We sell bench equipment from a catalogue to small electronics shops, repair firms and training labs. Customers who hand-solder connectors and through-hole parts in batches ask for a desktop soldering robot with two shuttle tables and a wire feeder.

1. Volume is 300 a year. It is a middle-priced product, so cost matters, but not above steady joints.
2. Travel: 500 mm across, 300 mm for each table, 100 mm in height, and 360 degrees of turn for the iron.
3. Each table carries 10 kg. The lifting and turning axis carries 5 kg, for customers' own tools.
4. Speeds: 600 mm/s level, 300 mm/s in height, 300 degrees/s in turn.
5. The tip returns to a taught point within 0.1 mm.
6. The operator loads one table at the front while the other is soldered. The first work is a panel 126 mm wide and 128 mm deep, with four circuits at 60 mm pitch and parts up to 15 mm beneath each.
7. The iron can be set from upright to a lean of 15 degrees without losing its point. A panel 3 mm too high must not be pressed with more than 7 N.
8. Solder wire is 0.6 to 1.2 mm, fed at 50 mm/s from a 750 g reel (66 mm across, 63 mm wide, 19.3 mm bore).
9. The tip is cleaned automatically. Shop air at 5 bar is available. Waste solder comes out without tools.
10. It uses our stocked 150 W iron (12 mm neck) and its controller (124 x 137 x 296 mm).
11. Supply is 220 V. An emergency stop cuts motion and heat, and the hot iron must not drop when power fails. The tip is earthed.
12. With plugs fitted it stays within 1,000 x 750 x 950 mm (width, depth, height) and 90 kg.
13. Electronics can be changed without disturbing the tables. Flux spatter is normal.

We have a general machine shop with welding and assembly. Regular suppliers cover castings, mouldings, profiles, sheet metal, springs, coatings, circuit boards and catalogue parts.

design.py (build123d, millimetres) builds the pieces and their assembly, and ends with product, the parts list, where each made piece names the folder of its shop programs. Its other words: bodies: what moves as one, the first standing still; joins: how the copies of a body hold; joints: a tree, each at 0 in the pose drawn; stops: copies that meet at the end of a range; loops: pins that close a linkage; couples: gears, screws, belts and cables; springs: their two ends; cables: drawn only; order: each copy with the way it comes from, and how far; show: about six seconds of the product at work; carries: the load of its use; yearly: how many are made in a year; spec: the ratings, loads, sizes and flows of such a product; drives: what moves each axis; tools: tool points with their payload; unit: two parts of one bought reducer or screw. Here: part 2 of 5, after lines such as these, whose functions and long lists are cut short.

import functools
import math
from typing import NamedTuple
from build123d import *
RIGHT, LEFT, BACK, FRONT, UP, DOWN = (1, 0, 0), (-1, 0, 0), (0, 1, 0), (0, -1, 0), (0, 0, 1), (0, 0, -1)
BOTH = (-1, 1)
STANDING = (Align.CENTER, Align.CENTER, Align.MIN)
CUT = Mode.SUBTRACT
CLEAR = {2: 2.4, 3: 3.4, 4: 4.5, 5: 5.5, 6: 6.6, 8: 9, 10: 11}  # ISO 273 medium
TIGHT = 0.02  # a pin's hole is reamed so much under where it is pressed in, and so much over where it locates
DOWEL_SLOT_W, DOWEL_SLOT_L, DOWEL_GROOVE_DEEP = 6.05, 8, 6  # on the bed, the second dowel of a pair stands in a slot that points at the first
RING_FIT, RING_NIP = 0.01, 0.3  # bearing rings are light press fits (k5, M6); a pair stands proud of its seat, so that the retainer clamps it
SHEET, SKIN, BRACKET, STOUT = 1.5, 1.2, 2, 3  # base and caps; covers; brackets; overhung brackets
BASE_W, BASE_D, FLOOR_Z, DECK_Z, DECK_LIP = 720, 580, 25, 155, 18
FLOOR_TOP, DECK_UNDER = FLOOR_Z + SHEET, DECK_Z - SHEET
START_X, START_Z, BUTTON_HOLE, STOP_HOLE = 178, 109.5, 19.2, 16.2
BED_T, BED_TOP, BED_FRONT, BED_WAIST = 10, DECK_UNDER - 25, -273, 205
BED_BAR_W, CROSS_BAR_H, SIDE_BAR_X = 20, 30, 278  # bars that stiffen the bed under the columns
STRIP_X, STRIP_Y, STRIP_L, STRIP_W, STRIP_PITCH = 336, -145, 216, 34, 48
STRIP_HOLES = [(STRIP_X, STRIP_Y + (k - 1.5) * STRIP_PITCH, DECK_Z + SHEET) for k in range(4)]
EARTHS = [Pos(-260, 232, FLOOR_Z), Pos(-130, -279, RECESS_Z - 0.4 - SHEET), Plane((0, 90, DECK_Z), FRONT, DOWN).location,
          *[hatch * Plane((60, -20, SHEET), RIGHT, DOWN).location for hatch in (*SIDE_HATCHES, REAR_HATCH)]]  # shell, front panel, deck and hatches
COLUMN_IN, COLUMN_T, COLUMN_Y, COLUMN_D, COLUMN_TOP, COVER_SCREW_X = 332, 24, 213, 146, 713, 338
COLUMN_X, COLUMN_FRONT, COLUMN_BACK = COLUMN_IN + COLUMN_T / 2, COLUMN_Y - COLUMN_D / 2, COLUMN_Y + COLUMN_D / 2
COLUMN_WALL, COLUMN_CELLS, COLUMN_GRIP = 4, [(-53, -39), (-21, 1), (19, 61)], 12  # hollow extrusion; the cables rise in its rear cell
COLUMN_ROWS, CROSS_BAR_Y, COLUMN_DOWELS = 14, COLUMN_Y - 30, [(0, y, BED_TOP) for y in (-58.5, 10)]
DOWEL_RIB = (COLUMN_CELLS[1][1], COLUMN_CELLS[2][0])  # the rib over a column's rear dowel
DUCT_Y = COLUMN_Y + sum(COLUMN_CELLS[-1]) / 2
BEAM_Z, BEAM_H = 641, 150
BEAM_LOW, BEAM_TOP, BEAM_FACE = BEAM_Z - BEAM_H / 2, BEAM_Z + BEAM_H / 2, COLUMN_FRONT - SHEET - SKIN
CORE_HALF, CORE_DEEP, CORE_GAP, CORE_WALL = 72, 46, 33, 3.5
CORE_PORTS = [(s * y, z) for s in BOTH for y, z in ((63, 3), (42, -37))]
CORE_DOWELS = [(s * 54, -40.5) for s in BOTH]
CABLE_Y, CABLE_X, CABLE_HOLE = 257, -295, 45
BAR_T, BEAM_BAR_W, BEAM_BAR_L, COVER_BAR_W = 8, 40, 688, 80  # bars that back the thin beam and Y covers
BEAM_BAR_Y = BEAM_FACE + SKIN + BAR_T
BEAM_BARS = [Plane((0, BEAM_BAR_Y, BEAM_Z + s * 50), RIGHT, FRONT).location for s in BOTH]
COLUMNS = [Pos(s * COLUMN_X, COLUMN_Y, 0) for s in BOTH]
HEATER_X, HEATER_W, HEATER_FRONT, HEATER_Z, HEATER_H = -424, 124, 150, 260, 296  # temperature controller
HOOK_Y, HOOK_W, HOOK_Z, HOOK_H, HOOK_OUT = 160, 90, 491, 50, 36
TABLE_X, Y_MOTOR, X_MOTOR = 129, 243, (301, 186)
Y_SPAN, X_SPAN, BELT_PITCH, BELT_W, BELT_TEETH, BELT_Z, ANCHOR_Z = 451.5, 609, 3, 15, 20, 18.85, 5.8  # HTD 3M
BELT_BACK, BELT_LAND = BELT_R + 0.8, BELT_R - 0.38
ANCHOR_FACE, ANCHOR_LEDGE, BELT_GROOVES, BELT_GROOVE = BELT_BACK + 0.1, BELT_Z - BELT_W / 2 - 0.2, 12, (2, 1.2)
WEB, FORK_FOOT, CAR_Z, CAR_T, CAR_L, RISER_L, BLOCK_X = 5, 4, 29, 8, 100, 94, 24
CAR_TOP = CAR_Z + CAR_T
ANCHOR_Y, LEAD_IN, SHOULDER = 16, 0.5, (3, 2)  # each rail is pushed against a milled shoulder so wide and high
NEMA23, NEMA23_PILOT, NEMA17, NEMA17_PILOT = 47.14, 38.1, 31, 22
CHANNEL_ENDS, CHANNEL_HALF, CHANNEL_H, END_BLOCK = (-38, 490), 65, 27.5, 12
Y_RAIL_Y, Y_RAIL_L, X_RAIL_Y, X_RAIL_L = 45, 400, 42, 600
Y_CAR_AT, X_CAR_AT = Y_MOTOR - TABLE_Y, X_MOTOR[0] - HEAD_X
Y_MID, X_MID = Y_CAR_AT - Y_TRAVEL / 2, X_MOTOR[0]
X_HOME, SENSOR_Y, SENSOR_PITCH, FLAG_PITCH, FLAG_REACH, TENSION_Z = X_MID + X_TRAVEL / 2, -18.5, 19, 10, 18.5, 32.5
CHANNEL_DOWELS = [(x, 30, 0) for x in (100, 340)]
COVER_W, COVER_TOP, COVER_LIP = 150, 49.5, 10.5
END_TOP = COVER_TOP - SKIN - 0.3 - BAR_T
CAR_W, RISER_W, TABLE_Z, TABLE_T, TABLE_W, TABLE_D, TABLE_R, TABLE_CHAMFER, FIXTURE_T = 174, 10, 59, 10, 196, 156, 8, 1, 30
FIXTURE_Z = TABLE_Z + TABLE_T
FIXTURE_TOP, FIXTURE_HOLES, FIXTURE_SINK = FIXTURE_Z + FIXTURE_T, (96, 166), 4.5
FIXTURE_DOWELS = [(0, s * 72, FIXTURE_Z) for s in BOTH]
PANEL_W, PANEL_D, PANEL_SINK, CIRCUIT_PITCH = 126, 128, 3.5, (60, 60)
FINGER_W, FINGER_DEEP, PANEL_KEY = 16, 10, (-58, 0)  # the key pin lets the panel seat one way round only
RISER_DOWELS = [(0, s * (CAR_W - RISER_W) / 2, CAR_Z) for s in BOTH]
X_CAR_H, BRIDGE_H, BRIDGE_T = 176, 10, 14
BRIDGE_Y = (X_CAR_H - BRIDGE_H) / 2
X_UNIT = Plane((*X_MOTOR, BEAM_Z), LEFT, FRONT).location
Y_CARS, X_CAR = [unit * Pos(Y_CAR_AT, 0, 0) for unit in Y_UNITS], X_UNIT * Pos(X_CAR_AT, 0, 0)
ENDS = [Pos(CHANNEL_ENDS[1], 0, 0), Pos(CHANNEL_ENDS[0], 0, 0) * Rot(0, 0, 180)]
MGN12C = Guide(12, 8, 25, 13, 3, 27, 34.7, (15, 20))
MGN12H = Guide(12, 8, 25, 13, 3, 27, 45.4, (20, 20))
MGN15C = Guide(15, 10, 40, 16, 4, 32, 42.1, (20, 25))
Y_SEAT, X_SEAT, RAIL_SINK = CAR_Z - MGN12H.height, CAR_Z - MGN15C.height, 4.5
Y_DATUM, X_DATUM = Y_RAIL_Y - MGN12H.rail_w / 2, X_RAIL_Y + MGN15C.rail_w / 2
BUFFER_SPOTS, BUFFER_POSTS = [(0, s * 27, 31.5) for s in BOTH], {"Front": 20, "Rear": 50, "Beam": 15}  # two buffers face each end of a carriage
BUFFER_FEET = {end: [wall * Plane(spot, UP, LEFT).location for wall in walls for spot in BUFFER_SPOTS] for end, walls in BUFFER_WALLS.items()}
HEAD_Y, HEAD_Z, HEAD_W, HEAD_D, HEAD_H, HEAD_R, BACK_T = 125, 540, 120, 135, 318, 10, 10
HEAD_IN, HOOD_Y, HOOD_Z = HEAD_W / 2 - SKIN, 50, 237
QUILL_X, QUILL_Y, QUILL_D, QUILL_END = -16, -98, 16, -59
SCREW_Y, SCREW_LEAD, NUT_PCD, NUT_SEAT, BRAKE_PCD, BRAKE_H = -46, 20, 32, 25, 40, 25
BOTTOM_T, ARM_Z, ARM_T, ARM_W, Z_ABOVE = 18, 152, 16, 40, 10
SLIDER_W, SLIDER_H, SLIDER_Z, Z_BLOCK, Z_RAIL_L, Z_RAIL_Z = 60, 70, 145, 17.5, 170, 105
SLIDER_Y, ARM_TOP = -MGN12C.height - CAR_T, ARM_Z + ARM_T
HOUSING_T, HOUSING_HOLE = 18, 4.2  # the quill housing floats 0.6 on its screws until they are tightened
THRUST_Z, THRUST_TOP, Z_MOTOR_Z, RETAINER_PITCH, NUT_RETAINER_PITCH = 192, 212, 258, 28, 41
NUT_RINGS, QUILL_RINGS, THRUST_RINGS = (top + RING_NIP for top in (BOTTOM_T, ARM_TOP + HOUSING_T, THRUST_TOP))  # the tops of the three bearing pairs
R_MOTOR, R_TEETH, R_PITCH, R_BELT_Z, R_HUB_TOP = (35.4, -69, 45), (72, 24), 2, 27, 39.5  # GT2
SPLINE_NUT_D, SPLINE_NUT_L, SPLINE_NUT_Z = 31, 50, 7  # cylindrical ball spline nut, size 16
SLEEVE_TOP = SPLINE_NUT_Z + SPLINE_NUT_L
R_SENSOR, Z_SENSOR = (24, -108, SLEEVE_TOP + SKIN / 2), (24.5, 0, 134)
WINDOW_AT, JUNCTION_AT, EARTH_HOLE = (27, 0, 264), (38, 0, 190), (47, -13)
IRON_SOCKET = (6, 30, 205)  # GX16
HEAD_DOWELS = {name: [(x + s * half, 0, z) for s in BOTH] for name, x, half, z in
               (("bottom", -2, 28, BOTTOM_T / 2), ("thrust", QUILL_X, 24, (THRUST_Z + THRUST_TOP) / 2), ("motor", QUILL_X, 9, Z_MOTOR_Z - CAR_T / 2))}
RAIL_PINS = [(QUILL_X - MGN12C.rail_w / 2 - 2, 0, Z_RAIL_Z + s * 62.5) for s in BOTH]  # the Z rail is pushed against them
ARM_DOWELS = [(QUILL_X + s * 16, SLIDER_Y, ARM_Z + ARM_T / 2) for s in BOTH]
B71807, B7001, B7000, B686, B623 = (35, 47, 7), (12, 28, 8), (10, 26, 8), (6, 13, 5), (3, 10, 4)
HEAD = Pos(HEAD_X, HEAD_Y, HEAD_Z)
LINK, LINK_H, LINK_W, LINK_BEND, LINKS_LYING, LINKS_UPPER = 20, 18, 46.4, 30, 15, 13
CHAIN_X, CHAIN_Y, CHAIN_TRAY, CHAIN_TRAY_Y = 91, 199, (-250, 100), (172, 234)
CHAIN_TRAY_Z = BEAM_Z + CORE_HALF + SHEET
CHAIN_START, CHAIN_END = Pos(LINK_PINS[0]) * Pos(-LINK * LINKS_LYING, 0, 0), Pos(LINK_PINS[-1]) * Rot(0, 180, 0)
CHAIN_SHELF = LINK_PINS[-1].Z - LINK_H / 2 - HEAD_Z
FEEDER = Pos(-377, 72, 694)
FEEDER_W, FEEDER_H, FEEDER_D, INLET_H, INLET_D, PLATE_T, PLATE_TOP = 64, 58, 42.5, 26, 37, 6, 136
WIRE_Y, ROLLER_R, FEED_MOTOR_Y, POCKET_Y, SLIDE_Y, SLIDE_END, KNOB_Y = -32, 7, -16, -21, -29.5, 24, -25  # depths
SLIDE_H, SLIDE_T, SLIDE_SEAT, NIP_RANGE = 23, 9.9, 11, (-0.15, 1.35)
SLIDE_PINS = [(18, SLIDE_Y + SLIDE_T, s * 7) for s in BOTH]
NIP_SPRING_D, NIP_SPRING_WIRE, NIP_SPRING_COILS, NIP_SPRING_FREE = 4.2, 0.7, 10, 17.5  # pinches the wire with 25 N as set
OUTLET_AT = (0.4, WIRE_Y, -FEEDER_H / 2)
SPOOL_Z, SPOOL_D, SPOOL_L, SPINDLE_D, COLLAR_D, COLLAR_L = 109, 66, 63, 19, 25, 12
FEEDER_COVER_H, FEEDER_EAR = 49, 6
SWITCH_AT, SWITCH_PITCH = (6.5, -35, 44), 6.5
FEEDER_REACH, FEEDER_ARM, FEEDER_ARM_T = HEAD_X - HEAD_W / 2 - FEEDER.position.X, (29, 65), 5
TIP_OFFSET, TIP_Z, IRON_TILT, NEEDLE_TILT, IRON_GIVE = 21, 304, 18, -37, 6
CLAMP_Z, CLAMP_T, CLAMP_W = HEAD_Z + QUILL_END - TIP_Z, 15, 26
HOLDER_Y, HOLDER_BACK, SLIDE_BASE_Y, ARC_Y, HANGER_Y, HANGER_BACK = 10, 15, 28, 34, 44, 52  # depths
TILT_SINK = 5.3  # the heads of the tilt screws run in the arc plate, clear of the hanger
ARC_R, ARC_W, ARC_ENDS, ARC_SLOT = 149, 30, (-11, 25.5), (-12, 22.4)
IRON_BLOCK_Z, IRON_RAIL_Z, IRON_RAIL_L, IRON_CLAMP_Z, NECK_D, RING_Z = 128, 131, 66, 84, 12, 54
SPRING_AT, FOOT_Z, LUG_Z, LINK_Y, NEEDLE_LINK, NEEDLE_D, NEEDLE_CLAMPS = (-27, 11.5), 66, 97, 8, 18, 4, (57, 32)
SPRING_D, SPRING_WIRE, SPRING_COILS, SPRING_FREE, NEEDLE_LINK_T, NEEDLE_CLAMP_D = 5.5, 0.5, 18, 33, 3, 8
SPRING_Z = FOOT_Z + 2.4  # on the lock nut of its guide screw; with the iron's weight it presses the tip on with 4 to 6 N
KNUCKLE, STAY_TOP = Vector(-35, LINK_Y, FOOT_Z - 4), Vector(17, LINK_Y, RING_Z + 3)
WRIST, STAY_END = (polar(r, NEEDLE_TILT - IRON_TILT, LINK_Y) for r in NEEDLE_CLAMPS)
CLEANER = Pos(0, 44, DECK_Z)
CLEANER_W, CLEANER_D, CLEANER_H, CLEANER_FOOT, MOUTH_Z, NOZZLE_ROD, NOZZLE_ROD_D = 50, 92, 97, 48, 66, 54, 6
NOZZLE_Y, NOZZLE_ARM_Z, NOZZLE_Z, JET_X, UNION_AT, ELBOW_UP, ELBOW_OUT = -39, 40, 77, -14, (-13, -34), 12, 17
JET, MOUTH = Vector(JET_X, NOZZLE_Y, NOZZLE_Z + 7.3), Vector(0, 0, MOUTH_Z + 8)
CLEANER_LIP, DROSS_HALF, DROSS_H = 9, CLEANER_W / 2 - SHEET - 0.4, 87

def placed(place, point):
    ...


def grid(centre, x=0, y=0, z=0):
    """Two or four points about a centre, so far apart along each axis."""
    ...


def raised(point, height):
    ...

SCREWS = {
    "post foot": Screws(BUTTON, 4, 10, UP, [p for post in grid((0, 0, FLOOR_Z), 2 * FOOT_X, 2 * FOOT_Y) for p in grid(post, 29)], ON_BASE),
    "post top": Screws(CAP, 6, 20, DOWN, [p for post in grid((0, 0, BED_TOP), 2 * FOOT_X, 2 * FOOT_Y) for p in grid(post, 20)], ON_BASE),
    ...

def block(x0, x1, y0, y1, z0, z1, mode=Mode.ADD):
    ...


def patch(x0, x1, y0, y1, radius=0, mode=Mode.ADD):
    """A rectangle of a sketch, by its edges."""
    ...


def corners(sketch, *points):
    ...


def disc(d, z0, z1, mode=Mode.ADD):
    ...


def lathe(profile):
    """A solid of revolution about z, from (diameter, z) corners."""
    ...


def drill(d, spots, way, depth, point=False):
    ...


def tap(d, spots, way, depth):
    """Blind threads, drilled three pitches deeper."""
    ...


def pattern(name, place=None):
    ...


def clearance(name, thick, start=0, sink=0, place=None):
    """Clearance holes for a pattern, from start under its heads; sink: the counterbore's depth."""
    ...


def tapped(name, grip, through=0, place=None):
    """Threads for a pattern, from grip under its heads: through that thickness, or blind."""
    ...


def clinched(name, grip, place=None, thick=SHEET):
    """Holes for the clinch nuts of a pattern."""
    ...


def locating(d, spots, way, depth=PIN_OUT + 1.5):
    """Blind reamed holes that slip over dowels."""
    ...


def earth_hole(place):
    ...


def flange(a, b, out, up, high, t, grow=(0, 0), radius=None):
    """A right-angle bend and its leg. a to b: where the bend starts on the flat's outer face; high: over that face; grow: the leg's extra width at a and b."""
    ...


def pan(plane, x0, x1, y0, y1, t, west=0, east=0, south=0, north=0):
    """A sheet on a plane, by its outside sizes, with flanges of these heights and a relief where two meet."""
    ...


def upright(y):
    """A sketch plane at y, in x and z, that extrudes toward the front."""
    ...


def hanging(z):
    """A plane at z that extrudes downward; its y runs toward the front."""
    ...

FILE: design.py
def button_holes():
    drill(BUTTON_HOLE, STRIP_HOLES[:3], DOWN, 2 * SHEET)
    drill(STOP_HOLE, STRIP_HOLES[3:], DOWN, 2 * SHEET)


def make_deck():
    with BuildPart() as deck:
        pan(hanging(DECK_Z), -BASE_W / 2, BASE_W / 2, -BASE_D / 2, BASE_D / 2, SHEET, *[DECK_LIP] * 4)  # corners relieved
        with BuildSketch(Plane.XY.offset(DECK_Z)):
            for s in BOTH:
                patch(s * (COLUMN_IN - 0.5), s * BASE_W, COLUMN_FRONT - SHEET, BASE_D, 1)
                patch(s * (TABLE_X - CHANNEL_HALF - 1), s * (TABLE_X + CHANNEL_HALF + 1), Y_MOTOR - CHANNEL_ENDS[1] - 0.5, Y_MOTOR - CHANNEL_ENDS[0] + 0.5, 1)
        extrude(amount=-DECK_LIP, mode=CUT)
        button_holes()
        clearance("deck", SHEET)
        clearance("strip", SHEET, SHEET)
        clearance("cleaner", SHEET, SHEET, place=CLEANER)
        earth_hole(EARTHS[2])  # under the cleaner
        drill(12.2, [placed(CLEANER, UNION_AT)], DOWN, SHEET)
    return deck.part


def make_button_strip():
    with BuildPart() as strip:
        with BuildSketch(Plane.XY.offset(DECK_Z)), Locations((STRIP_X, STRIP_Y)):
            SlotOverall(STRIP_L, STRIP_W, rotation=90)
        extrude(amount=SHEET)
        button_holes()
        clearance("strip", SHEET)
    return strip.part


# Bridge

def column_section():
    with BuildSketch() as section:
        Rectangle(COLUMN_T, COLUMN_D)
        for cell in COLUMN_CELLS:
            patch(COLUMN_WALL - COLUMN_T / 2, COLUMN_T / 2 - COLUMN_WALL, *cell, 1, CUT)
    return section.sketch


def column():
    """What both columns share, as the left one has it."""
    here = COLUMNS[0].inverse()
    extrude(Plane.XY.offset(BED_TOP) * column_section(), amount=COLUMN_TOP - BED_TOP)
    with BuildSketch(Plane.YZ) as rebate:  # seats the beam bars and lets the beam cover's lip slide past
        patch(-COLUMN_D, BEAM_BAR_Y - COLUMN_Y, BEAM_LOW - 1.5, COLUMN_TOP + 10, 3.2)
    extrude(rebate.sketch, amount=COLUMN_T, both=True, mode=CUT)
    for bar in BEAM_BARS:
        tapped("beam bar", 3.5, place=here * bar)
    tap(4, [(here * foot).position for foot in BUFFER_FEET["Beam"][:2]], LEFT, 10)
    for name in ("beam left", "x tension"):
        clearance(name, COLUMN_GRIP, sink=COLUMN_T - COLUMN_GRIP, place=here * X_UNIT)
    drill(6 - TIGHT, [placed(here * X_UNIT, (X_MID + COLUMN_IN, *spot)) for spot in CORE_DOWELS], LEFT, COLUMN_T)
    locating(6, COLUMN_DOWELS[:1], UP, 7)
    block(-DOWEL_SLOT_W / 2, DOWEL_SLOT_W / 2, *DOWEL_RIB, BED_TOP, BED_TOP + DOWEL_GROOVE_DEEP, CUT)  # the rear dowel only keeps the column from turning
    tapped("column", BED_T)
    tapped("column rib", BED_T, place=here)
    tapped("cross bar", CROSS_BAR_H + BED_T, place=here)
    for name, grip in (("column front", SKIN), ("column back", SKIN), ("cap back", SHEET), ("cap top", SHEET)):
        tapped(name, grip, place=cover_screws(-1))


def cover_screws(side):
    """The line of a column's cover screws, in the column's frame."""
    return Pos(side * (COVER_SCREW_X - COLUMN_X), 0, 0)


def make_column():
    with BuildPart() as left:
        column()
        with BuildSketch(Plane.YZ), Locations((DUCT_Y - COLUMN_Y, BEAM_Z)):  # lets the cables into the beam
            RectangleRounded(40, 34, 5.5)
        extrude(amount=COLUMN_T, mode=CUT)
        tapped("heater plate", SKIN + STOUT, place=cover_screws(-1))
    return left.part


def make_right_column():
    with BuildPart() as right:
        column()
        mirror(about=Plane.YZ, mode=Mode.REPLACE)
    return right.part


def outside_column(side):
    """The outer face of a column's cover, in the column's frame; it extrudes inward and its y is up."""
    return Plane((side * (BASE_W / 2 - COLUMN_X), 0, 0), (0, -side, 0), (-side, 0, 0))


def column_cover(side):
    half, reach = COLUMN_D / 2 + SKIN, BASE_W / 2 - COLUMN_IN
    pan(outside_column(side), -half, half, DECK_UNDER, BEAM_LOW - 0.3, SKIN, west=reach, east=reach)
    clearance("column front", SKIN, place=cover_screws(side))
    clearance("column back", SKIN, place=cover_screws(side))


def make_left_column_cover():
    with BuildPart() as cover:
        column_cover(-1)
        clearance("heater plate", SKIN, STOUT, place=cover_screws(-1))
    return cover.part


def make_right_column_cover():
    with BuildPart() as cover:
        column_cover(1)
        clinched("hook", SHEET, COLUMNS[1].inverse(), SKIN)
    return cover.part


def end_cap(side):
    half, reach = COLUMN_D / 2 + SHEET, BASE_W / 2 - COLUMN_IN
    with BuildPart() as cap:
        pan(outside_column(side), -half, half, BEAM_LOW, COLUMN_TOP + SHEET, SHEET, west=reach, east=reach, north=reach)
        clearance("cap back", SHEET, place=cover_screws(side))
        clearance("cap top", SHEET, place=cover_screws(side))
        block(-side * COLUMN_T, side * (BEAM_BAR_L / 2 + 0.5 - COLUMN_X), -half, SHEET - half, BEAM_LOW, BEAM_TOP, CUT)  # clears the beam bars
        clinched("beam cover", SKIN, COLUMNS[side > 0].inverse())
    return cap.part


def make_left_end_cap():
    return end_cap(-1)


def make_right_end_cap():
    return end_cap(1)


def core_section(seat_stock=0):
    with BuildSketch() as section:
        patch(-CORE_GAP, CORE_GAP, 0, WEB)
        for s in BOTH:
            patch(s * CORE_GAP, s * CORE_HALF, -CORE_DEEP, X_SEAT - 2, 2)
            patch(s * (CORE_GAP + CORE_WALL), s * (CORE_HALF - CORE_WALL), CORE_WALL - CORE_DEEP, X_SEAT - 7, 2, CUT)
            patch(s * CORE_GAP, s * (X_DATUM + SHOULDER[0]), X_SEAT - 5, X_SEAT + seat_stock)
            patch(s * (X_DATUM - seat_stock), s * (X_DATUM + SHOULDER[0]), X_SEAT, X_SEAT + SHOULDER[1])
        with Locations(*CORE_DOWELS):
            RectangleRounded(11, 11, 2)
        with Locations(*CORE_PORTS):
            RectangleRounded(15, 15, 4)
            Circle(3.1, mode=CUT)
    return section.sketch


def make_beam_core():
    with BuildPart() as core:
        extrude(Plane.YZ.offset(X_MID - COLUMN_IN) * core_section(), amount=2 * COLUMN_IN)
        tapped("beam left", COLUMN_GRIP)
        tapped("beam right", COLUMN_GRIP)
        for s in BOTH:
            locating(6, [(X_MID + s * COLUMN_IN, *spot) for spot in CORE_DOWELS], (-s, 0, 0), 10)
        tapped("x rail", MGN15C.rail_h - RAIL_SINK, 7)
        belt_drive_holes(X_SPAN, "x sensor", X_HOME)
        tapped("chain tray", 2 * SHEET, CORE_WALL + 1, X_UNIT.inverse())
        tapped("chain start", 2.5 + 2 * SHEET, CORE_WALL, X_UNIT.inverse() * CHAIN_START)
        tapped("rear cover", SHEET, CORE_WALL, X_UNIT.inverse())
    return core.part


def make_beam_bar():
    with BuildPart() as bar:
        Box(BEAM_BAR_L, BEAM_BAR_W, BAR_T, align=STANDING)
        clearance("beam bar", 3.5, sink=BAR_T - 3.5)
    return bar.part


def make_beam_cover():
    lip = COLUMN_IN - 4
    with BuildPart() as cover:  # with the right end cap off, it slides out from behind the head
        pan(Plane((0, BEAM_FACE, 0), LEFT, BACK), -BASE_W / 2, BASE_W / 2, BEAM_LOW, BEAM_TOP, SKIN, north=9)
        with BuildSketch(upright(BEAM_FACE + SKIN)):
            patch(-lip, lip, BEAM_LOW, BEAM_LOW + 2 * SKIN)
            with Locations(*[(s * (lip + SKIN / 2), BEAM_LOW) for s in BOTH]):
                SlotOverall(8, SKIN, rotation=90)
        extrude(amount=SKIN, mode=CUT)
        flange((-lip, BEAM_FACE, BEAM_LOW + 2 * SKIN), (lip, BEAM_FACE, BEAM_LOW + 2 * SKIN), DOWN, BACK, 8, SKIN)
        clearance("beam cover", SKIN)
    return cover.part


def make_beam_rear_cover():
    half, reach = CORE_HALF + SHEET, 122
    with BuildPart() as cover:
        pan(upright(COLUMN_BACK + SHEET), 0.5 - COLUMN_IN, COLUMN_IN - 0.5, BEAM_Z - half, BEAM_Z + half, SHEET, south=reach, north=reach)
        clearance("chain tray", SHEET, SHEET)
        clearance("chain start", SHEET, 2.5 + SHEET, place=CHAIN_START)
        clearance("rear cover", SHEET)
        drill(CABLE_HOLE, [(CABLE_X, CABLE_Y, BEAM_Z + half)], DOWN, SHEET)
    return cover.part


def make_chain_tray():
    with BuildPart() as tray:
        pan(Plane.XY.offset(CHAIN_TRAY_Z), *CHAIN_TRAY, *CHAIN_TRAY_Y, SHEET, south=9, north=9)
        clearance("chain tray", SHEET)
        clearance("chain start", SHEET, 2.5, place=CHAIN_START)
    return tray.part


def make_controller_plate():
    with BuildPart() as plate:  # left unpainted, so that its screws earth it
        with BuildSketch(upright(COLUMN_BACK + SKIN + STOUT)):
            patch(HEATER_X - 55, -COLUMN_IN + 1, 338, 482, 4)
        extrude(amount=STOUT)
        clearance("heater", STOUT)
        clearance("heater plate", STOUT, place=COLUMNS[0] * cover_screws(-1))
    return plate.part


def make_pendant_holder():
    wall = HOOK_OUT - 2 * SHEET
    with BuildPart() as hook:  # a holster: the pendant's waist drops through and its wider head stays
        pan(Plane.YZ.offset(BASE_W / 2), HOOK_Y, HOOK_Y + HOOK_W, HOOK_Z, HOOK_Z + HOOK_H, SHEET, west=wall, east=wall)
        for y, inward in ((HOOK_Y, BACK), (HOOK_Y + HOOK_W, FRONT)):
            flange((BASE_W / 2 + wall, y, HOOK_Z), (BASE_W / 2 + wall, y, HOOK_Z + HOOK_H), RIGHT, inward, 14, SHEET)
        clearance("hook", SHEET)
    return hook.part


# Belt axes

def belt_drive_holes(span, sensor, home):
    drill(NEMA23_PILOT + 0.2, [(0, 0, 0)], UP, WEB)
    tapped("motor", 5, WEB)
    tapped("fork", FORK_FOOT, WEB, Pos(span, 0, 0))
    tapped(sensor, 3, WEB)
    drill(6.6, [(home - 25, SENSOR_Y, 0)], UP, WEB)


def channel_section(seat_stock=0):
    with BuildSketch() as section:
        patch(-CHANNEL_HALF, CHANNEL_HALF, 0, WEB)
        for s in BOTH:
            patch(s * (CHANNEL_HALF - 3), s * CHANNEL_HALF, 0, CHANNEL_H, 1)
            patch(s * (CHANNEL_HALF - 1), s * (CHANNEL_HALF + 6), DECK_UNDER - BED_TOP - 3, DECK_UNDER - BED_TOP)  # carries the deck
            patch(s * (Y_DATUM - SHOULDER[0]), s * (Y_RAIL_Y + 8), 0, Y_SEAT + seat_stock)
            patch(s * (Y_DATUM - SHOULDER[0]), s * (Y_DATUM + seat_stock), Y_SEAT, Y_SEAT + SHOULDER[1])
    return section.sketch


def make_y_channel():
    with BuildPart() as channel:
        extrude(Plane.YZ.offset(CHANNEL_ENDS[0]) * channel_section(), amount=CHANNEL_ENDS[1] - CHANNEL_ENDS[0])
        belt_drive_holes(Y_SPAN, "y sensor", Y_CAR_AT)
        tapped("y rail", MGN12H.rail_h - RAIL_SINK)
        clearance("channel", WEB)
        drill(6 + TIGHT, CHANNEL_DOWELS[:1], UP, WEB)
        with BuildSketch(), Locations(CHANNEL_DOWELS[1]):  # the front dowel only aims the channel
            SlotOverall(DOWEL_SLOT_L, DOWEL_SLOT_W)
        extrude(amount=WEB, mode=CUT)
        for end in ENDS:
            tapped("end block", 12, Y_SEAT, end)
    return channel.part


def make_end_block():
    with BuildPart() as end:
        block(-END_BLOCK, 0, -56, 56, Y_SEAT, END_TOP)
        block(-END_BLOCK, 0, -Y_DATUM - 0.1, Y_DATUM + 0.1, Y_SEAT, Y_SEAT + SHOULDER[1] + 0.5, CUT)
        clearance("end block", 12, sink=END_TOP - Y_SEAT - 12)
        clearance("y tension", END_BLOCK - 4.4, sink=4.4)
        tapped("y cover", SKIN, END_BLOCK)
        tapped("cover bar", 4.5)
        drill(4, BUFFER_SPOTS, LEFT, END_BLOCK)
    return end.part


def make_cover_bar():
    with BuildPart() as bar:
        block(CHANNEL_ENDS[0] + 1.5, CHANNEL_ENDS[1] - 1.5, -COVER_BAR_W / 2, COVER_BAR_W / 2, END_TOP, END_TOP + BAR_T)
        for end in ENDS:
            clearance("cover bar", 4.5, sink=BAR_T - 4.5, place=end)
            drill(10, pattern("fork", Pos(Y_SPAN, 0, 0)).spots, UP, COVER_TOP)  # a key reaches the fork's screws
    return bar.part


def make_y_cover():
    drop = COVER_TOP - (DECK_Z - BED_TOP) - 0.5
    with BuildPart() as cover:
        pan(hanging(COVER_TOP), CHANNEL_ENDS[0] - SKIN, CHANNEL_ENDS[1] + SKIN, -COVER_W / 2, COVER_W / 2, SKIN, drop, drop, COVER_LIP, COVER_LIP)
        for end in ENDS:
            clearance("y cover", SKIN, place=end)
    return cover.part


def make_idler_fork():
    with BuildPart() as fork:
        block(-7, 21, -22, 22, WEB, WEB + FORK_FOOT)
        block(-7, 21, -12, 12, WEB, TENSION_Z + 4)
        block(-7, 13, -12, 12, WEB + FORK_FOOT, BELT_Z + 10, CUT)
        drill(5 - TIGHT, [(0, 0, WEB)], UP, TENSION_Z)
        tap(4, [(21, 0, TENSION_Z)], LEFT, 11)
        with BuildSketch(Plane.XY.offset(WEB)), Locations(*[(p.X, p.Y) for p in SCREWS["fork"].spots]):
            SlotCenterToCenter(5, CLEAR[4])
        extrude(amount=FORK_FOOT, mode=CUT)
    return fork.part


def make_belt_anchor():
    with BuildPart() as anchor:  # with the toothed plate it forms a slot that locks by shape; both ends of the belt are pushed in from above
        block(-35, 35, BELT_LAND, BELT_LAND + 12, ANCHOR_Z, CAR_Z)
        block(-35, 35, BELT_LAND, ANCHOR_FACE, ANCHOR_LEDGE, CAR_Z, CUT)
        chamfer(anchor.edges().group_by(Axis.Z)[-1].sort_by(Axis.Y)[0], LEAD_IN)
        tapped("anchor", 3.5)
        tapped("belt plate", 4, 12)
        drill(4 - TIGHT, [(0, ANCHOR_Y, CAR_Z)], DOWN, 10, point=True)  # its dowel finds the carriage
    return anchor.part


def make_belt_plate():
    with BuildPart() as plate:  # HTD 3M, six teeth for each end
        block(-18.5, 18.5, BELT_LAND - 4, BELT_LAND, ANCHOR_Z, ANCHOR_Z + 22)
        with Locations((0, BELT_LAND, BELT_Z)), GridLocations(BELT_PITCH, 0, BELT_GROOVES, 1):
            Box(BELT_GROOVE[0], 2 * BELT_GROOVE[1], 30, mode=CUT)
        clearance("belt plate", 4)
    return plate.part


def make_home_flag():
    with BuildPart() as flag:
        pan(hanging(0), -10, 10, -4.5, FLAG_REACH + SKIN / 2, SKIN, north=13)
        drill(CLEAR[3], grid((0, 0, 0), FLAG_PITCH), DOWN, SKIN)
    return flag.part


def carriage(width, blocks):
    block(-CAR_L / 2, CAR_L / 2, -width / 2, width / 2, CAR_Z, CAR_TOP)
    clearance(blocks, 5, sink=CAR_T - 5)
    clearance("anchor", 3.5, sink=CAR_T - 3.5)
    drill(4 + TIGHT, [(0, ANCHOR_Y, CAR_Z)], UP, CAR_T)
    tapped("flag", SKIN, CAR_T)


def make_y_carriage():
    with BuildPart() as plate:
        carriage(CAR_W, "y block")
        tapped("table", FIXTURE_Z - 4.5 - CAR_TOP, CAR_T)
        drill(4 - TIGHT, RISER_DOWELS, UP, CAR_T)
    return plate.part


def make_x_carriage():
    with BuildPart() as plate:
        carriage(X_CAR_H, "x block")
        clearance("bridge", CAR_T)
        drill(4 - TIGHT, grid((0, 0, CAR_Z), 0, 2 * BRIDGE_Y), UP, CAR_T)
    return plate.part


def make_bridge():
    with BuildPart() as bridge:  # reaches round the beam cover's edge
        block(-RISER_L / 2, RISER_L / 2, -BRIDGE_H / 2, BRIDGE_H / 2, CAR_TOP, CAR_TOP + BRIDGE_T)
        clearance("bridge", BRIDGE_T, CAR_T, place=Pos(0, BRIDGE_Y, 0))
        drill(4 + TIGHT, [(0, 0, CAR_TOP)], UP, BRIDGE_T)
    return bridge.part


def make_riser():
    with BuildPart() as riser:
        block(-RISER_L / 2, RISER_L / 2, -RISER_W / 2, RISER_W / 2, CAR_TOP, TABLE_Z)
        clearance("table", TABLE_Z - CAR_TOP, 5.5, place=Pos(0, (CAR_W - RISER_W) / 2, 0))
        drill(4 + TIGHT, [(0, 0, CAR_TOP)], UP, TABLE_Z - CAR_TOP)
    return riser.part


def make_table_plate():
    with BuildPart() as plate:
        with BuildSketch(Plane.XY.offset(TABLE_Z)):
            RectangleRounded(TABLE_D, TABLE_W, TABLE_R)
        extrude(amount=TABLE_T)
        chamfer(plate.edges().group_by(Axis.Z)[-1], TABLE_CHAMFER)
        clearance("table", TABLE_T - 4.5, sink=4.5)
        drill(4 + TIGHT, RISER_DOWELS, UP, FIXTURE_Z - CAR_Z)
        tapped("fixture", FIXTURE_T - FIXTURE_SINK, TABLE_T)
        drill(6 - TIGHT, FIXTURE_DOWELS, DOWN, TABLE_T)
    return plate.part


def make_fixture():
    with BuildPart() as fixture:
        with BuildSketch(Plane.XY.offset(FIXTURE_Z)):
            RectangleRounded(TABLE_D, TABLE_W, TABLE_R)
        extrude(amount=FIXTURE_T)
        with BuildSketch(Plane.XY.offset(FIXTURE_TOP)):
            RectangleRounded(PANEL_D + 0.4, PANEL_W + 0.4, 3.2)
        extrude(amount=-PANEL_SINK, mode=CUT)
        with BuildSketch(Plane.XY.offset(FIXTURE_TOP)), GridLocations(*CIRCUIT_PITCH, 2, 2):  # room for the parts beneath
            RectangleRounded(52, 50, 9)
        extrude(amount=-24, mode=CUT)
        with BuildSketch(Plane.XY.offset(FIXTURE_TOP)):
            for s in BOTH:  # finger grooves, which reach under the panel's edges
                patch(-FINGER_W / 2, FINGER_W / 2, s * (PANEL_W / 2 - 5), s * TABLE_W, 3.2)
            patch(PANEL_D / 2 - 5, PANEL_D / 2 + 5, 4 - PANEL_W / 2, PANEL_W / 2 - 4, 3.2)  # clears the sockets under its front edge
        extrude(amount=-FINGER_DEEP, mode=CUT)
        drill(4 - TIGHT, [(*PANEL_KEY, FIXTURE_TOP - PANEL_SINK)], DOWN, 12, point=True)
        clearance("fixture", FIXTURE_T - FIXTURE_SINK, sink=FIXTURE_SINK)
        drill(6.1, FIXTURE_DOWELS, UP, 8, point=True)
    return fixture.part


# Head

def make_back_plate():
    from_car = HEAD.inverse() * X_CAR
    with BuildPart() as plate:
        with BuildSketch(upright(BACK_T)):
            patch(-HEAD_IN, HEAD_IN, 0, HEAD_H - 2)
            with Locations(WINDOW_AT[::2]):
                RectangleRounded(36, 22, 7, mode=CUT)
        extrude(amount=BACK_T)
        tapped("bridge", CAR_T + BRIDGE_T, BACK_T, from_car)
        drill(4 + TIGHT, [placed(from_car, (0, s * BRIDGE_Y, CAR_TOP + BRIDGE_T)) for s in BOTH], FRONT, BACK_T)
        drill(9, pattern("anchor", from_car).spots, FRONT, 40)  # a key reaches the belt anchor's screws
        for name in ("bottom block", "thrust block"):
            clearance(name, 4.8, sink=BACK_T - 4.8)
        clearance("motor plate", BACK_T)
        drill(4 - TIGHT, sum(HEAD_DOWELS.values(), RAIL_PINS), BACK, BACK_T)
        for name, grip in (("z rail", MGN12C.rail_h - RAIL_SINK), ("z sensor", 3), ("junction", 3), ("chain bracket", STOUT)):
            tapped(name, grip, BACK_T)
        tapped("cover left", SKIN)
        tapped("cover right", SKIN)
        tapped("feeder arm", FEEDER_ARM_T + SKIN, place=HEAD.inverse() * FEEDER)
    return plate.part

def make_bottom_block():
    with BuildPart() as bottom:
        with BuildSketch() as outline:
            patch(0.3 - HEAD_IN, HEAD_IN - 0.3, SHEET - HEAD_D, 0)
            fillet(outline.vertices().group_by(Axis.Y)[0], HEAD_R)
        extrude(amount=BOTTOM_T)
        pair_seat(B71807, (QUILL_X, QUILL_Y, BOTTOM_T), BOTTOM_T)
        drill(10.5, [(QUILL_X, SCREW_Y, 0)], UP, BOTTOM_T)
        drill(13, [(QUILL_X, SCREW_Y, BOTTOM_T)], DOWN, 5)  # 686, H7: it floats
        lead_in(13, (QUILL_X, SCREW_Y, BOTTOM_T))
        drill(8, [(*EARTH_HOLE, 0)], UP, BOTTOM_T)  # M8 gland
        clearance("r post", BOTTOM_T - 4, sink=4)
        locating(4, HEAD_DOWELS["bottom"], FRONT)
        for name, grip in (("bottom block", 4.8), ("nut retainer", STOUT + RING_NIP), ("brake", BRAKE_H), ("r bracket", BRACKET)):
            tapped(name, grip)
    return bottom.part


def lead_in(d, mouth):
    """The chamfer at the top of a bearing seat."""
    with Locations(raised(mouth, -LEAD_IN)):
        Cone(d / 2, d / 2 + LEAD_IN, LEAD_IN, align=STANDING, mode=CUT)


def pair_seat(size, mouth, thick):
    """The seat of a matched pair of bearings, with a shoulder under the outer rings."""
    _, outside, wide = size
    drill(outside - 4, [mouth], DOWN, thick)
    drill(outside - RING_FIT, [mouth], DOWN, 2 * wide - RING_NIP)
    lead_in(outside - RING_FIT, mouth)


def make_thrust_block():
    with BuildPart() as thrust:
        block(QUILL_X - SLIDER_W / 2, QUILL_X + SLIDER_W / 2, SCREW_Y - ARM_W / 2, 0, THRUST_Z, THRUST_TOP)
        pair_seat(B7000, (QUILL_X, SCREW_Y, THRUST_TOP), THRUST_TOP - THRUST_Z)
        tapped("thrust block", 4.8)
        locating(4, HEAD_DOWELS["thrust"], FRONT)
        tapped("screw retainer", STOUT + RING_NIP)
    return thrust.part


def make_z_motor_plate():
    with BuildPart() as plate:
        block(QUILL_X - 30, QUILL_X + 30, SCREW_Y - 30, 0, Z_MOTOR_Z - CAR_T, Z_MOTOR_Z)
        drill(NEMA23_PILOT + 0.2, [(QUILL_X, SCREW_Y, Z_MOTOR_Z)], DOWN, CAR_T)
        tapped("z motor", 5, CAR_T)
        tapped("motor plate", BACK_T)
        locating(4, HEAD_DOWELS["motor"], FRONT)
    return plate.part


def make_z_slider():
    with BuildPart() as slider:
        with Locations((QUILL_X, SLIDER_Y + CAR_T / 2, SLIDER_Z)):
            Box(SLIDER_W, CAR_T, SLIDER_H)
        clearance("z block", 5, sink=CAR_T - 5)
        tapped("arm", 10, CAR_T)
        drill(4 - TIGHT, ARM_DOWELS, BACK, CAR_T)
        tapped("z flag", SKIN, CAR_T)
    return slider.part


def make_z_arm():
    with BuildPart() as arm:
        with BuildSketch(Plane((QUILL_X, 0, ARM_Z))) as outline:
            patch(-ARM_W / 2, ARM_W / 2, QUILL_Y - ARM_W / 2, SLIDER_Y, 4)
            patch(-SLIDER_W / 2, SLIDER_W / 2, SLIDER_Y - 10, SLIDER_Y)
            for s in BOTH:
                with Locations((s * ARM_W / 2, SLIDER_Y - 13.5)):
                    Circle(3.5, mode=CUT)
        extrude(amount=ARM_T)
        drill(NUT_SEAT, [(QUILL_X, SCREW_Y, ARM_Z)], UP, ARM_T)  # wide of the ball nut, which is centred by its screw
        drill(QUILL_D + 4, [(QUILL_X, QUILL_Y, ARM_Z)], UP, ARM_T)
        lead_in(NUT_SEAT, (QUILL_X, SCREW_Y, ARM_TOP))
        clearance("arm", 10)
        tapped("ball nut", 8)
        locating(4, ARM_DOWELS, FRONT)
        tapped("quill retainer", STOUT + RING_NIP + HOUSING_T, ARM_T)
    return arm.part


def make_quill_housing():
    with BuildPart() as housing:  # centred by the spline shaft at the foot of the stroke, and then screwed down on the arm
        with BuildSketch():
            RectangleRounded(ARM_W, ARM_W, 4)
        extrude(amount=HOUSING_T)
        pair_seat(B7001, (0, 0, HOUSING_T), HOUSING_T)
        drill(HOUSING_HOLE, grid((0, 0, 0), RETAINER_PITCH, RETAINER_PITCH), UP, HOUSING_T)
    return housing.part


SLEEVE_THREAD, SLEEVE_RELIEF, SLEEVE_SHOULDER, SLEEVE_BORE, LOCK_RING_D, LOCK_RING_T = 24, 1.5, 5, 18, 38.5, 5  # M24 x 1
SLEEVE_END, SLEEVE_D = NUT_RINGS - 2 * B71807[2] - LOCK_RING_T, B71807[0] + RING_FIT
SPLINE_SLEEVE = [(SLEEVE_THREAD - 1.4, SLEEVE_END), (SLEEVE_THREAD, SLEEVE_END + 0.7), (SLEEVE_THREAD, SLEEVE_SHOULDER), (SLEEVE_D - 2 * LEAD_IN, SLEEVE_SHOULDER),
                 (SLEEVE_D, SLEEVE_SHOULDER + LEAD_IN), (SLEEVE_D, R_HUB_TOP), (43, R_HUB_TOP), (43, SLEEVE_TOP)]


def make_spline_sleeve():
    here = Pos(-QUILL_X, -QUILL_Y, 0)
    with BuildPart() as sleeve:  # holds the spline nut; its lock ring clamps the R pulley and the inner rings against its head
        lathe([(SLEEVE_BORE, SLEEVE_END), *SPLINE_SLEEVE, (SLEEVE_BORE, SLEEVE_TOP)])
        with BuildSketch(Plane.XZ):
            patch((SLEEVE_THREAD - SLEEVE_RELIEF) / 2, SLEEVE_THREAD / 2, SLEEVE_SHOULDER - SLEEVE_RELIEF, SLEEVE_SHOULDER)
        revolve(mode=CUT)
        disc(SPLINE_NUT_D - RING_FIT, SPLINE_NUT_Z, SLEEVE_TOP, CUT)
        lead_in(SPLINE_NUT_D - RING_FIT, (0, 0, SLEEVE_TOP))
        clearance("r pulley", 10, place=here)
        tapped("r flag", SKIN, place=here)
    return sleeve.part


def make_spline_lock_ring():
    with BuildPart() as lock:
        disc(LOCK_RING_D, 0, LOCK_RING_T)
        disc(SLEEVE_THREAD, 0, LOCK_RING_T, CUT)
        drill(3.1, grid((0, 0, 0), 31), UP, LOCK_RING_T)  # for a pin spanner
    return lock.part


def retainer(pitch, bore):
    with BuildPart() as plate:  # clamps the outer rings
        with BuildSketch():
            RectangleRounded(pitch + 10, pitch + 10, 5)
            Circle(bore / 2, mode=CUT)
            with GridLocations(pitch, pitch, 2, 2):
                Circle(CLEAR[3] / 2, mode=CUT)
        extrude(amount=STOUT)
    return plate.part


def make_bearing_retainer():
    return retainer(RETAINER_PITCH, 23)


def make_spline_retainer():
    return retainer(NUT_RETAINER_PITCH, 43)


def make_r_motor_bracket():
    x, y, z = R_MOTOR
    web = y + 29
    with BuildPart() as bracket:
        pan(hanging(z), x - 21, x + 21, -web, 22 - y, BRACKET, south=z - BOTTOM_T - 2 * BRACKET)
        flange((x - 21, web - BRACKET, BOTTOM_T + 2 * BRACKET), (x + 21, web - BRACKET, BOTTOM_T + 2 * BRACKET), DOWN, BACK, 21, BRACKET)
        drill(NEMA17_PILOT + 0.3, [R_MOTOR], DOWN, BRACKET)
        clearance("r motor", BRACKET)
        with BuildSketch(Plane.XY.offset(BOTTOM_T)), Locations(*[(p.X, p.Y) for p in SCREWS["r bracket"].spots]):
            SlotCenterToCenter(3, CLEAR[4])  # the belt is tightened here
        extrude(amount=BRACKET, mode=CUT)
    return bracket.part


def make_r_flag():
    beam = math.degrees(math.atan2(R_SENSOR[1] - QUILL_Y, R_SENSOR[0] - 15 - QUILL_X))
    with BuildPart() as flag:  # darkens the sensor over one half of the range, so that the way home is known; it also retains the spline nut
        with BuildSketch():
            Circle(30)
            Rectangle(60, 30, rotation=beam, align=(Align.CENTER, Align.MIN), mode=Mode.INTERSECT)
            Circle(23)
            Circle(SPLINE_NUT_D / 2 - 2, mode=CUT)
        extrude(amount=SKIN)
        clearance("r flag", SKIN, place=Pos(-QUILL_X, -QUILL_Y, -SLEEVE_TOP))
    return flag.part


def make_r_sensor_post():
    x, y, z = R_SENSOR
    with BuildPart() as post:
        block(x, x + 8, y - 13, y + 13, BOTTOM_T, z + 5.4)
        tapped("r sensor", 3, 8)
        tapped("r post", BOTTOM_T - 4)
    return post.part


def make_head_cover():
    flat, top = HEAD_IN - HEAD_R, HEAD_H - SKIN
    with BuildPart() as cover:
        block(-flat, flat, -HEAD_D, SKIN - HEAD_D, 0, top)
        for s in BOTH:
            flange((s * flat, -HEAD_D, 0), (s * flat, -HEAD_D, top), (s, 0, 0), BACK, HEAD_D + BACK_T, SKIN, radius=HEAD_R)
            block(s * HEAD_IN, s * HEAD_W / 2, BACK_T, HOOD_Y, HOOD_Z, top)
        clearance("cover left", SKIN)
        clearance("cover right", SKIN)
        clearance("feeder arm", SKIN, FEEDER_ARM_T, place=HEAD.inverse() * FEEDER)
    return cover.part


def make_head_lid():
    with BuildPart() as lid:
        with BuildSketch(Plane.XY.offset(HEAD_H - SKIN)) as outline:
            patch(-HEAD_W / 2, HEAD_W / 2, -HEAD_D, HOOD_Y)
            fillet(outline.vertices().group_by(Axis.Y)[0], HEAD_R + SKIN)
        extrude(amount=SKIN)
    return lid.part


def make_chain_bracket():
    x, y, z = IRON_SOCKET
    left, half = x + 2 * STOUT, 13
    with BuildPart() as bracket:  # its ear carries the iron's socket
        pan(hanging(CHAIN_SHELF), left, 58, HEAD_Y - CHAIN_Y - LINK_W / 2, -BACK_T, STOUT, north=CHAIN_SHELF - z + half)
        flange((left, BACK_T, z - half), (left, BACK_T, z + half), LEFT, BACK, y + half - BACK_T, STOUT)
        drill(16.2, [IRON_SOCKET], RIGHT, STOUT)
        clearance("chain bracket", STOUT)
        tapped("chain end", 2, STOUT, HEAD.inverse() * CHAIN_END)
    return bracket.part


# Feeder

def make_feeder_arm():
    radius = 1.5 * FEEDER_ARM_T
    root = FEEDER_REACH - FEEDER_ARM_T - radius
    with BuildPart() as arm:
        block(19, root, PLATE_T, PLATE_T + FEEDER_ARM_T, *FEEDER_ARM)
        flange(*[(root, PLATE_T, z) for z in FEEDER_ARM], RIGHT, BACK, 60, FEEDER_ARM_T, radius=radius)
        clearance("feeder arm", FEEDER_ARM_T)
        clearance("spool plate", FEEDER_ARM_T)
    return arm.part


def motor_pocket(mode):
    with Locations((-ROLLER_R, 0)):
        RectangleRounded(43.5, 43.5, 4.5, mode=mode)


def make_spool_plate():
    with BuildPart() as plate:
        with BuildSketch(upright(PLATE_T)) as outline:
            patch(-FEEDER_W / 2, FEEDER_W / 2, -FEEDER_H / 2, PLATE_TOP)
            chamfer(outline.vertices().group_by(Axis.Y)[-1], 16)
            patch(-15, 15, 57, 87, 4.5, CUT)
            motor_pocket(CUT)
        extrude(amount=PLATE_T)
        for name in ("feeder body", "inlet block", "spindle"):
            clearance(name, PLATE_T)
        tapped("spool plate", FEEDER_ARM_T, PLATE_T)
    return plate.part


def make_feeder_body():
    with BuildPart() as body:
        block(-FEEDER_W / 2, FEEDER_W / 2, -FEEDER_D - SHEET, 0, -FEEDER_H / 2, FEEDER_H / 2)
        with BuildSketch(upright(-FEEDER_D)):  # the cover lies flush between two lips
            Rectangle(FEEDER_W, FEEDER_COVER_H + 0.6)
            Rectangle(FEEDER_EAR + 0.6, FEEDER_H)
        extrude(amount=SHEET, mode=CUT)
        with BuildSketch(upright(0)):
            motor_pocket(Mode.ADD)
        extrude(amount=-FEED_MOTOR_Y, mode=CUT)
        with BuildSketch(upright(POCKET_Y)):
            RectangleRounded(FEEDER_W - 10, FEEDER_H - 14, 4.5)
        extrude(amount=FEEDER_D, mode=CUT)
        with BuildSketch(upright(SLIDE_Y + SLIDE_T)):  # guides the roller slide
            patch(-6, FEEDER_W / 2 - 5, -SLIDE_H / 2 - 0.05, SLIDE_H / 2 + 0.05, 3.2)
        extrude(amount=2, mode=CUT)
        drill(NEMA17_PILOT + 0.2, [(-ROLLER_R, 0, 0)], FRONT, FEEDER_D)
        clearance("feed motor", FEED_MOTOR_Y - POCKET_Y)
        tapped("feeder body", PLATE_T)
        tapped("feeder cover", SHEET)
        tap(3, SLIDE_PINS, BACK, 8)
        drill(4, [(FEEDER_W / 2, KNOB_Y, 0)], LEFT, 5)
        drill(6, [OUTLET_AT], UP, 7)
        drill(2.2, [(0, WIRE_Y, FEEDER_H / 2)], DOWN, 7)
    return body.part


def make_inlet_block():
    low, top = FEEDER_H / 2, FEEDER_H / 2 + INLET_H
    with BuildPart() as inlet:
        block(-FEEDER_W / 2, FEEDER_W / 2, -INLET_D, 0, low, top)
        with BuildSketch(upright(0)):  # room for the run-out switch
            patch(-6, 19, low + 4, top - 2, 4.5)
        extrude(amount=-SWITCH_AT[1], mode=CUT)
        drill(2.2, [(0, WIRE_Y, top)], DOWN, INLET_H)
        drill(4.5, [(13, -14, top)], DOWN, 2)
        with BuildSketch(upright(SWITCH_AT[1])), Locations(*[(p.X, p.Z) for p in SCREWS["switch"].spots]):
            SlotCenterToCenter(2, CLEAR[2])  # the switch is set to the wire here
        extrude(amount=INLET_D, mode=CUT)
        tapped("inlet block", PLATE_T)
    return inlet.part


def make_feeder_cover():
    with BuildPart() as cover:
        with BuildSketch(upright(-FEEDER_D)):
            RectangleRounded(FEEDER_W, FEEDER_COVER_H, 1)
            RectangleRounded(FEEDER_EAR, FEEDER_H, 1)
            SlotOverall(34, 15, mode=CUT)
        extrude(amount=SHEET)
        clearance("feeder cover", SHEET)
    return cover.part


def make_roller_slide():
    shut, wide = NIP_RANGE
    with BuildPart() as slide:  # runs on two shoulder screws; the thumb screw loads it through the nip spring, for wire of 0.6 to 1.2
        with BuildSketch(upright(SLIDE_Y + SLIDE_T)):
            patch(1.5, SLIDE_END, -SLIDE_H / 2, SLIDE_H / 2, 2)
            with Locations(*[(x - (shut + wide) / 2, z) for x, _, z in SLIDE_PINS]):
                SlotOverall(4 + wide - shut, 4.2, mode=CUT)
        extrude(amount=SLIDE_T)
        tapped("roller axle", 5, SLIDE_T)
        drill(NIP_SPRING_D + 0.2, [(SLIDE_END, KNOB_Y, 0)], LEFT, SLIDE_END - SLIDE_SEAT, point=True)
    return slide.part


def make_nip_spring():
    return make_ring(NIP_SPRING_D - 2 * NIP_SPRING_WIRE, NIP_SPRING_D, SLIDE_END - SLIDE_SEAT)


NIP = FEED_MOTOR_Y - WIRE_Y
WIRE_D, BITE = 0.8, 0.15  # how deep the knurl sinks into the wire
GROOVE_D, GROOVE_W, ROLLER_BORE, ROLLER_SEAT, SPINDLE_THREAD, COLLAR_BORE = 2 * (ROLLER_R - WIRE_D + BITE), 1.5, 5 + TIGHT, 9.99, 12, 10.1
PRESSURE_D = GROOVE_D + 0.8
FEED_ROLLER = [(12, 7), (12, NIP - 3), (2 * ROLLER_R, NIP - 3), (2 * ROLLER_R, NIP + 3), (11, NIP + 3), (9, NIP + 4), (9, NIP + 5.5), (8, NIP + 6)]
SPINDLE = [(SPINDLE_D, 0), (SPINDLE_D, SPOOL_L), (SPINDLE_D - 2, SPOOL_L + 1), (10, SPOOL_L + 1), (10, SPOOL_L + 9.5), (9, SPOOL_L + 10)]
FITTING_THREAD, FITTING_STOP, FITTING_END = 5, -1.7, -16.7
OUTLET = [(2.6, FITTING_STOP), (2.95, FITTING_STOP + 0.5), (2.95, FITTING_THREAD), (4.5, FITTING_THREAD), (4.5, 17), (3, 20), (3, 23.5)]
NEEDLE_TUBE = [(2, 5), (NEEDLE_D, 15), (NEEDLE_D, 73.5), (3.2, 74), (3.2, 82), (2.4, 84)]
OUTLET_BORE, OUTLET_FUNNEL, OUTLET_RELIEF = 1.6, (2.6, 60), (2, 13)  # the funnel's mouth and angle; the wider lower bore and its end
NEEDLE_BORE, NEEDLE_FUNNEL, BARB_ROOT, BARB_GAP, BARBS = 1.4, (2, 0.2), 2.5, 1.5, (75, 77.5, 80)  # three barbs hold the guide tube


def make_feed_roller():
    with BuildPart() as roller:  # its rim is knurled
        lathe([(ROLLER_BORE, 7), *FEED_ROLLER, (ROLLER_BORE, NIP + 6)])
        tapped("feed roller", 0, 6)
    return roller.part


def make_pressure_roller():
    with BuildPart() as roller:
        disc(GROOVE_D, -2, 2)
        disc(PRESSURE_D, -2, -GROOVE_W / 2)
        disc(PRESSURE_D, GROOVE_W / 2, 2)
        disc(ROLLER_SEAT, -2, 2, CUT)  # 623, N7
    return roller.part


def make_spool_spindle():
    with BuildPart() as spindle:
        lathe([(0, 0), *SPINDLE, (0, SPINDLE[-1][1])])
        tap(6, [(0, 0, 0)], UP, SPINDLE_THREAD)
    return spindle.part


def make_spool_collar():
    with BuildPart() as collar:
        disc(COLLAR_D, 0, COLLAR_L)
        chamfer(collar.edges().group_by(Axis.Z)[-1], 0.5)
        disc(COLLAR_BORE, 0, COLLAR_L, CUT)
        drill(4, [(0, -COLLAR_D / 2, COLLAR_L / 2)], BACK, COLLAR_D / 2)
    return collar.part


def make_wire_outlet():
    (mouth, angle), (relief, step), nose = OUTLET_FUNNEL, OUTLET_RELIEF, OUTLET[-1][1]
    throat = nose - (mouth - OUTLET_BORE) / 2 / math.tan(math.radians(angle / 2))
    with BuildPart() as outlet:  # bonded into the tube fitting with retaining compound, it leads the wire from the nip into the guide tube
        lathe([(OUTLET_BORE, FITTING_STOP), *OUTLET, (mouth, nose), (OUTLET_BORE, throat)])
        drill(relief, [(0, 0, FITTING_STOP)], UP, step - FITTING_STOP, point=True)
    return outlet.part


# Iron unit

def make_shaft_clamp():
    with BuildPart() as clamp:
        with BuildSketch(Plane((-TIP_OFFSET, 0, CLAMP_Z))):
            patch(-CLAMP_W / 2, CLAMP_W / 2, -17, HANGER_Y, 1)
            Circle(QUILL_D / 2, mode=CUT)
            patch(-2.2, 2.2, -17, 0, mode=CUT)
        extrude(amount=CLAMP_T)
        clearance("shaft clamp", CLAMP_W / 2)
        tapped("shaft clamp", CLAMP_W / 2, CLAMP_W / 2)
        tapped("hanger", HANGER_BACK - HANGER_Y)
    return clamp.part


def make_hanger():
    with BuildPart() as hanger:
        with BuildSketch(upright(HANGER_BACK)):
            patch(-TIP_OFFSET - CLAMP_W / 2, 0.5, ARC_R - ARC_W / 2 - 1, CLAMP_Z + CLAMP_T + 2, 2)
            arc_slot((-5, 5), CLEAR[5], CUT)  # a key reaches the tilt screw with the iron upright
        extrude(amount=HANGER_BACK - HANGER_Y)
        clearance("hanger", HANGER_BACK - HANGER_Y)
        clearance("arc", HANGER_BACK - HANGER_Y)
        tapped("cable post", 0, HANGER_BACK - HANGER_Y)
    return hanger.part


def arc_slot(ends, width, mode=Mode.ADD):
    """A slot of a sketch about the tip, between two angles from upright."""
    SlotArc(Edge.make_circle(ARC_R, start_angle=90 - ends[1], end_angle=90 - ends[0]), width, mode=mode)


def make_arc_plate():
    with BuildPart() as plate:
        with BuildSketch(upright(HANGER_Y)) as outline:
            arc_slot(ARC_ENDS, ARC_W)
            with Locations(Rot(0, 0, -ARC_ENDS[1])):
                patch(0, ARC_W, ARC_R - ARC_W, ARC_R + ARC_W, mode=CUT)
            fillet(outline.vertices().sort_by(Axis.X)[-1], 6)
            arc_slot(ARC_SLOT, CLEAR[5], CUT)
        extrude(amount=HANGER_Y - ARC_Y)
        with BuildSketch(upright(ARC_Y + 1.5)):
            arc_slot(ARC_SLOT, 9)
        extrude(amount=1.5, mode=CUT)
        with BuildSketch(upright(HANGER_Y)):
            arc_slot(ARC_SLOT, 9)
        extrude(amount=TILT_SINK, mode=CUT)
        tapped("arc", HANGER_BACK - HANGER_Y, HANGER_Y - ARC_Y)
    return plate.part


def make_slide_base():
    with BuildPart() as base:
        with BuildSketch(upright(ARC_Y)) as outline:
            patch(-18, 18, LUG_Z, 165)
            patch(-34, 0, LUG_Z, 140)
            fillet(corners(outline, (-18, 140), (-18, 165), (18, 165)), 4.5)
        extrude(amount=ARC_Y - SLIDE_BASE_Y)
        block(-34, -20, 5, SLIDE_BASE_Y, LUG_Z, 140)
        clearance("spring", 13, sink=30)
        tapped("tilt", HANGER_Y - TILT_SINK - ARC_Y, ARC_Y - SLIDE_BASE_Y)
        tapped("iron rail", MGN12H.rail_h - RAIL_SINK, ARC_Y - SLIDE_BASE_Y)
    return base.part


def make_iron_holder():
    shoulder = LUG_Z - IRON_GIVE
    with BuildPart() as holder:
        with BuildSketch(upright(HOLDER_BACK)) as outline:
            patch(-17, 18, 77, 164)
            patch(-22.5, -12, FOOT_Z - 8, shoulder)
            patch(-40, -12, FOOT_Z - 8, FOOT_Z)
            patch(-40, -31.5, FOOT_Z, shoulder)
            fillet(corners(outline, (-17, shoulder), (-12, 77), (18, 77), (18, 164), (-17, 164), (-40, shoulder), (-40, FOOT_Z - 8)), 2.2)
            with Locations((-22.5, FOOT_Z + 2.2), (-31.5, FOOT_Z + 2.2)):
                Circle(2.2, mode=CUT)
        extrude(amount=HOLDER_BACK - LINK_Y)
        block(-41, 19, LINK_Y, HOLDER_Y, FOOT_Z, 165, CUT)
        clearance("holder", HOLDER_BACK - HOLDER_Y)
        drill(5.5, [(11, HOLDER_Y, 157)], BACK, HOLDER_BACK - HOLDER_Y)
        drill(3, [(s * 12, HOLDER_Y, 102) for s in BOTH], BACK, HOLDER_BACK - HOLDER_Y)  # a second place for the clamp
        tapped("iron clamp", 2 * HOLDER_Y, HOLDER_BACK - HOLDER_Y)
        tapped("knuckle", 3, HOLDER_BACK - LINK_Y)
        tapped("spring", LUG_Z + 13 - FOOT_Z, 8)
    return holder.part


def make_iron_spring():
    with BuildPart() as spring:
        disc(SPRING_D, 0, LUG_Z - SPRING_Z)
        disc(SPRING_D - 2 * SPRING_WIRE, 0, LUG_Z - SPRING_Z, CUT)
    return spring.part


def make_iron_clamp():
    with BuildPart() as clamp:
        with BuildSketch(Plane.XY.offset(IRON_CLAMP_Z)):
            patch(-16.5, 16.5, -HOLDER_Y, HOLDER_Y, 1)
            Circle(NECK_D / 2, mode=CUT)
            patch(0, 16.5, -1.7, 1.7, mode=CUT)  # the right-hand screw draws this slit shut
        extrude(amount=10)
        clearance("iron clamp", 2 * HOLDER_Y)
    return clamp.part


def make_neck_ring():
    with BuildPart() as collar:
        with BuildSketch(Plane.XY.offset(RING_Z)) as outline:
            Circle(NECK_D / 2 + 4)
            patch(0, 22, -4, LINK_Y)
            fillet(corners(outline, (22, -4), (22, LINK_Y), (9, -4), (6, LINK_Y)), 3.2)
            Circle(NECK_D / 2 + 0.05, mode=CUT)
        extrude(amount=6)
        tapped("ring", 0, 6)
        tapped("stay", 3, LINK_Y + 4)
    return collar.part


def make_needle_link():
    with BuildPart() as link:
        with BuildSketch(), Locations((NEEDLE_LINK / 2, 0)):
            SlotCenterToCenter(NEEDLE_LINK, 9.5)
        extrude(amount=NEEDLE_LINK_T)
        drill(CLEAR[3], [(0, 0, 0), (NEEDLE_LINK, 0, 0)], UP, NEEDLE_LINK_T)
    return link.part


def make_needle_stay():
    length = (STAY_TOP - STAY_END).length
    with BuildPart() as stay:
        with BuildSketch():
            patch(0, length, -2.2, 2.2)
            with Locations((0, 0), (length, 0)):
                Circle(4.7)
                Circle(CLEAR[3] / 2, mode=CUT)
        extrude(amount=NEEDLE_LINK_T)
    return stay.part


def make_needle_clamp():
    with BuildPart() as clamp:
        disc(NEEDLE_CLAMP_D, -LINK_Y, LINK_Y)
        disc(3, -LINK_Y, LINK_Y, CUT)
        drill(NEEDLE_D + 0.1, [(0, -NEEDLE_CLAMP_D / 2, 0)], BACK, NEEDLE_CLAMP_D)
    return clamp.part


def make_needle():
    with BuildPart() as needle:
        lathe([(NEEDLE_BORE, NEEDLE_TUBE[0][1]), *NEEDLE_TUBE, (NEEDLE_BORE, NEEDLE_TUBE[-1][1])])
        drill(NEEDLE_FUNNEL[0], [(0, 0, NEEDLE_TUBE[-1][1])], DOWN, NEEDLE_FUNNEL[1], point=True)
        with BuildSketch(Plane.XZ):
            for z in BARBS:
                patch(BARB_ROOT / 2, NEEDLE_D / 2, z, z + BARB_GAP)
        revolve(mode=CUT)
    return needle.part


# Tip cleaner

def make_cleaner_box():
    half = CLEANER_W / 2 - SHEET
    with BuildPart() as box:
        pan(hanging(CLEANER_H), -half, half, -CLEANER_D, 0, SHEET, south=CLEANER_LIP, north=CLEANER_H - 2 * SHEET)  # open at the back for the dross tray
        flange((-half, SHEET, 2 * SHEET), (half, SHEET, 2 * SHEET), DOWN, FRONT, CLEANER_FOOT + SHEET, SHEET)
        with BuildSketch(upright(SHEET)), Locations((0, MOUTH.Z)):
            RectangleRounded(41, 32, 12)
        extrude(amount=SHEET, mode=CUT)
        drill(12.2, [UNION_AT], UP, SHEET)
        clearance("cleaner", SHEET)
        clinched("nozzle arm", 5)
    return box.part


def make_cleaner_side():
    with BuildPart() as side:
        with BuildSketch(Plane.YZ) as outline:
            Polygon((-CLEANER_FOOT, 0), (CLEANER_D, 0), (CLEANER_D, CLEANER_H), (0, CLEANER_H), (0, MOUTH_Z), (-CLEANER_FOOT, 20), align=None)
            fillet(outline.vertices().filter_by(lambda v: v.Y > 0), 2 * SHEET)
        extrude(amount=SHEET / 2, both=True)
    return side.part


def make_dross_tray():
    with BuildPart() as tray:  # holds the wool, closes the box and pulls out backward by its finger hole
        pan(Plane.XY, -DROSS_HALF, DROSS_HALF, SHEET + 0.5, CLEANER_D, SKIN, west=16, east=16, south=16, north=DROSS_H)
        drill(20, [(0, CLEANER_D, 40)], FRONT, SKIN)
    return tray.part
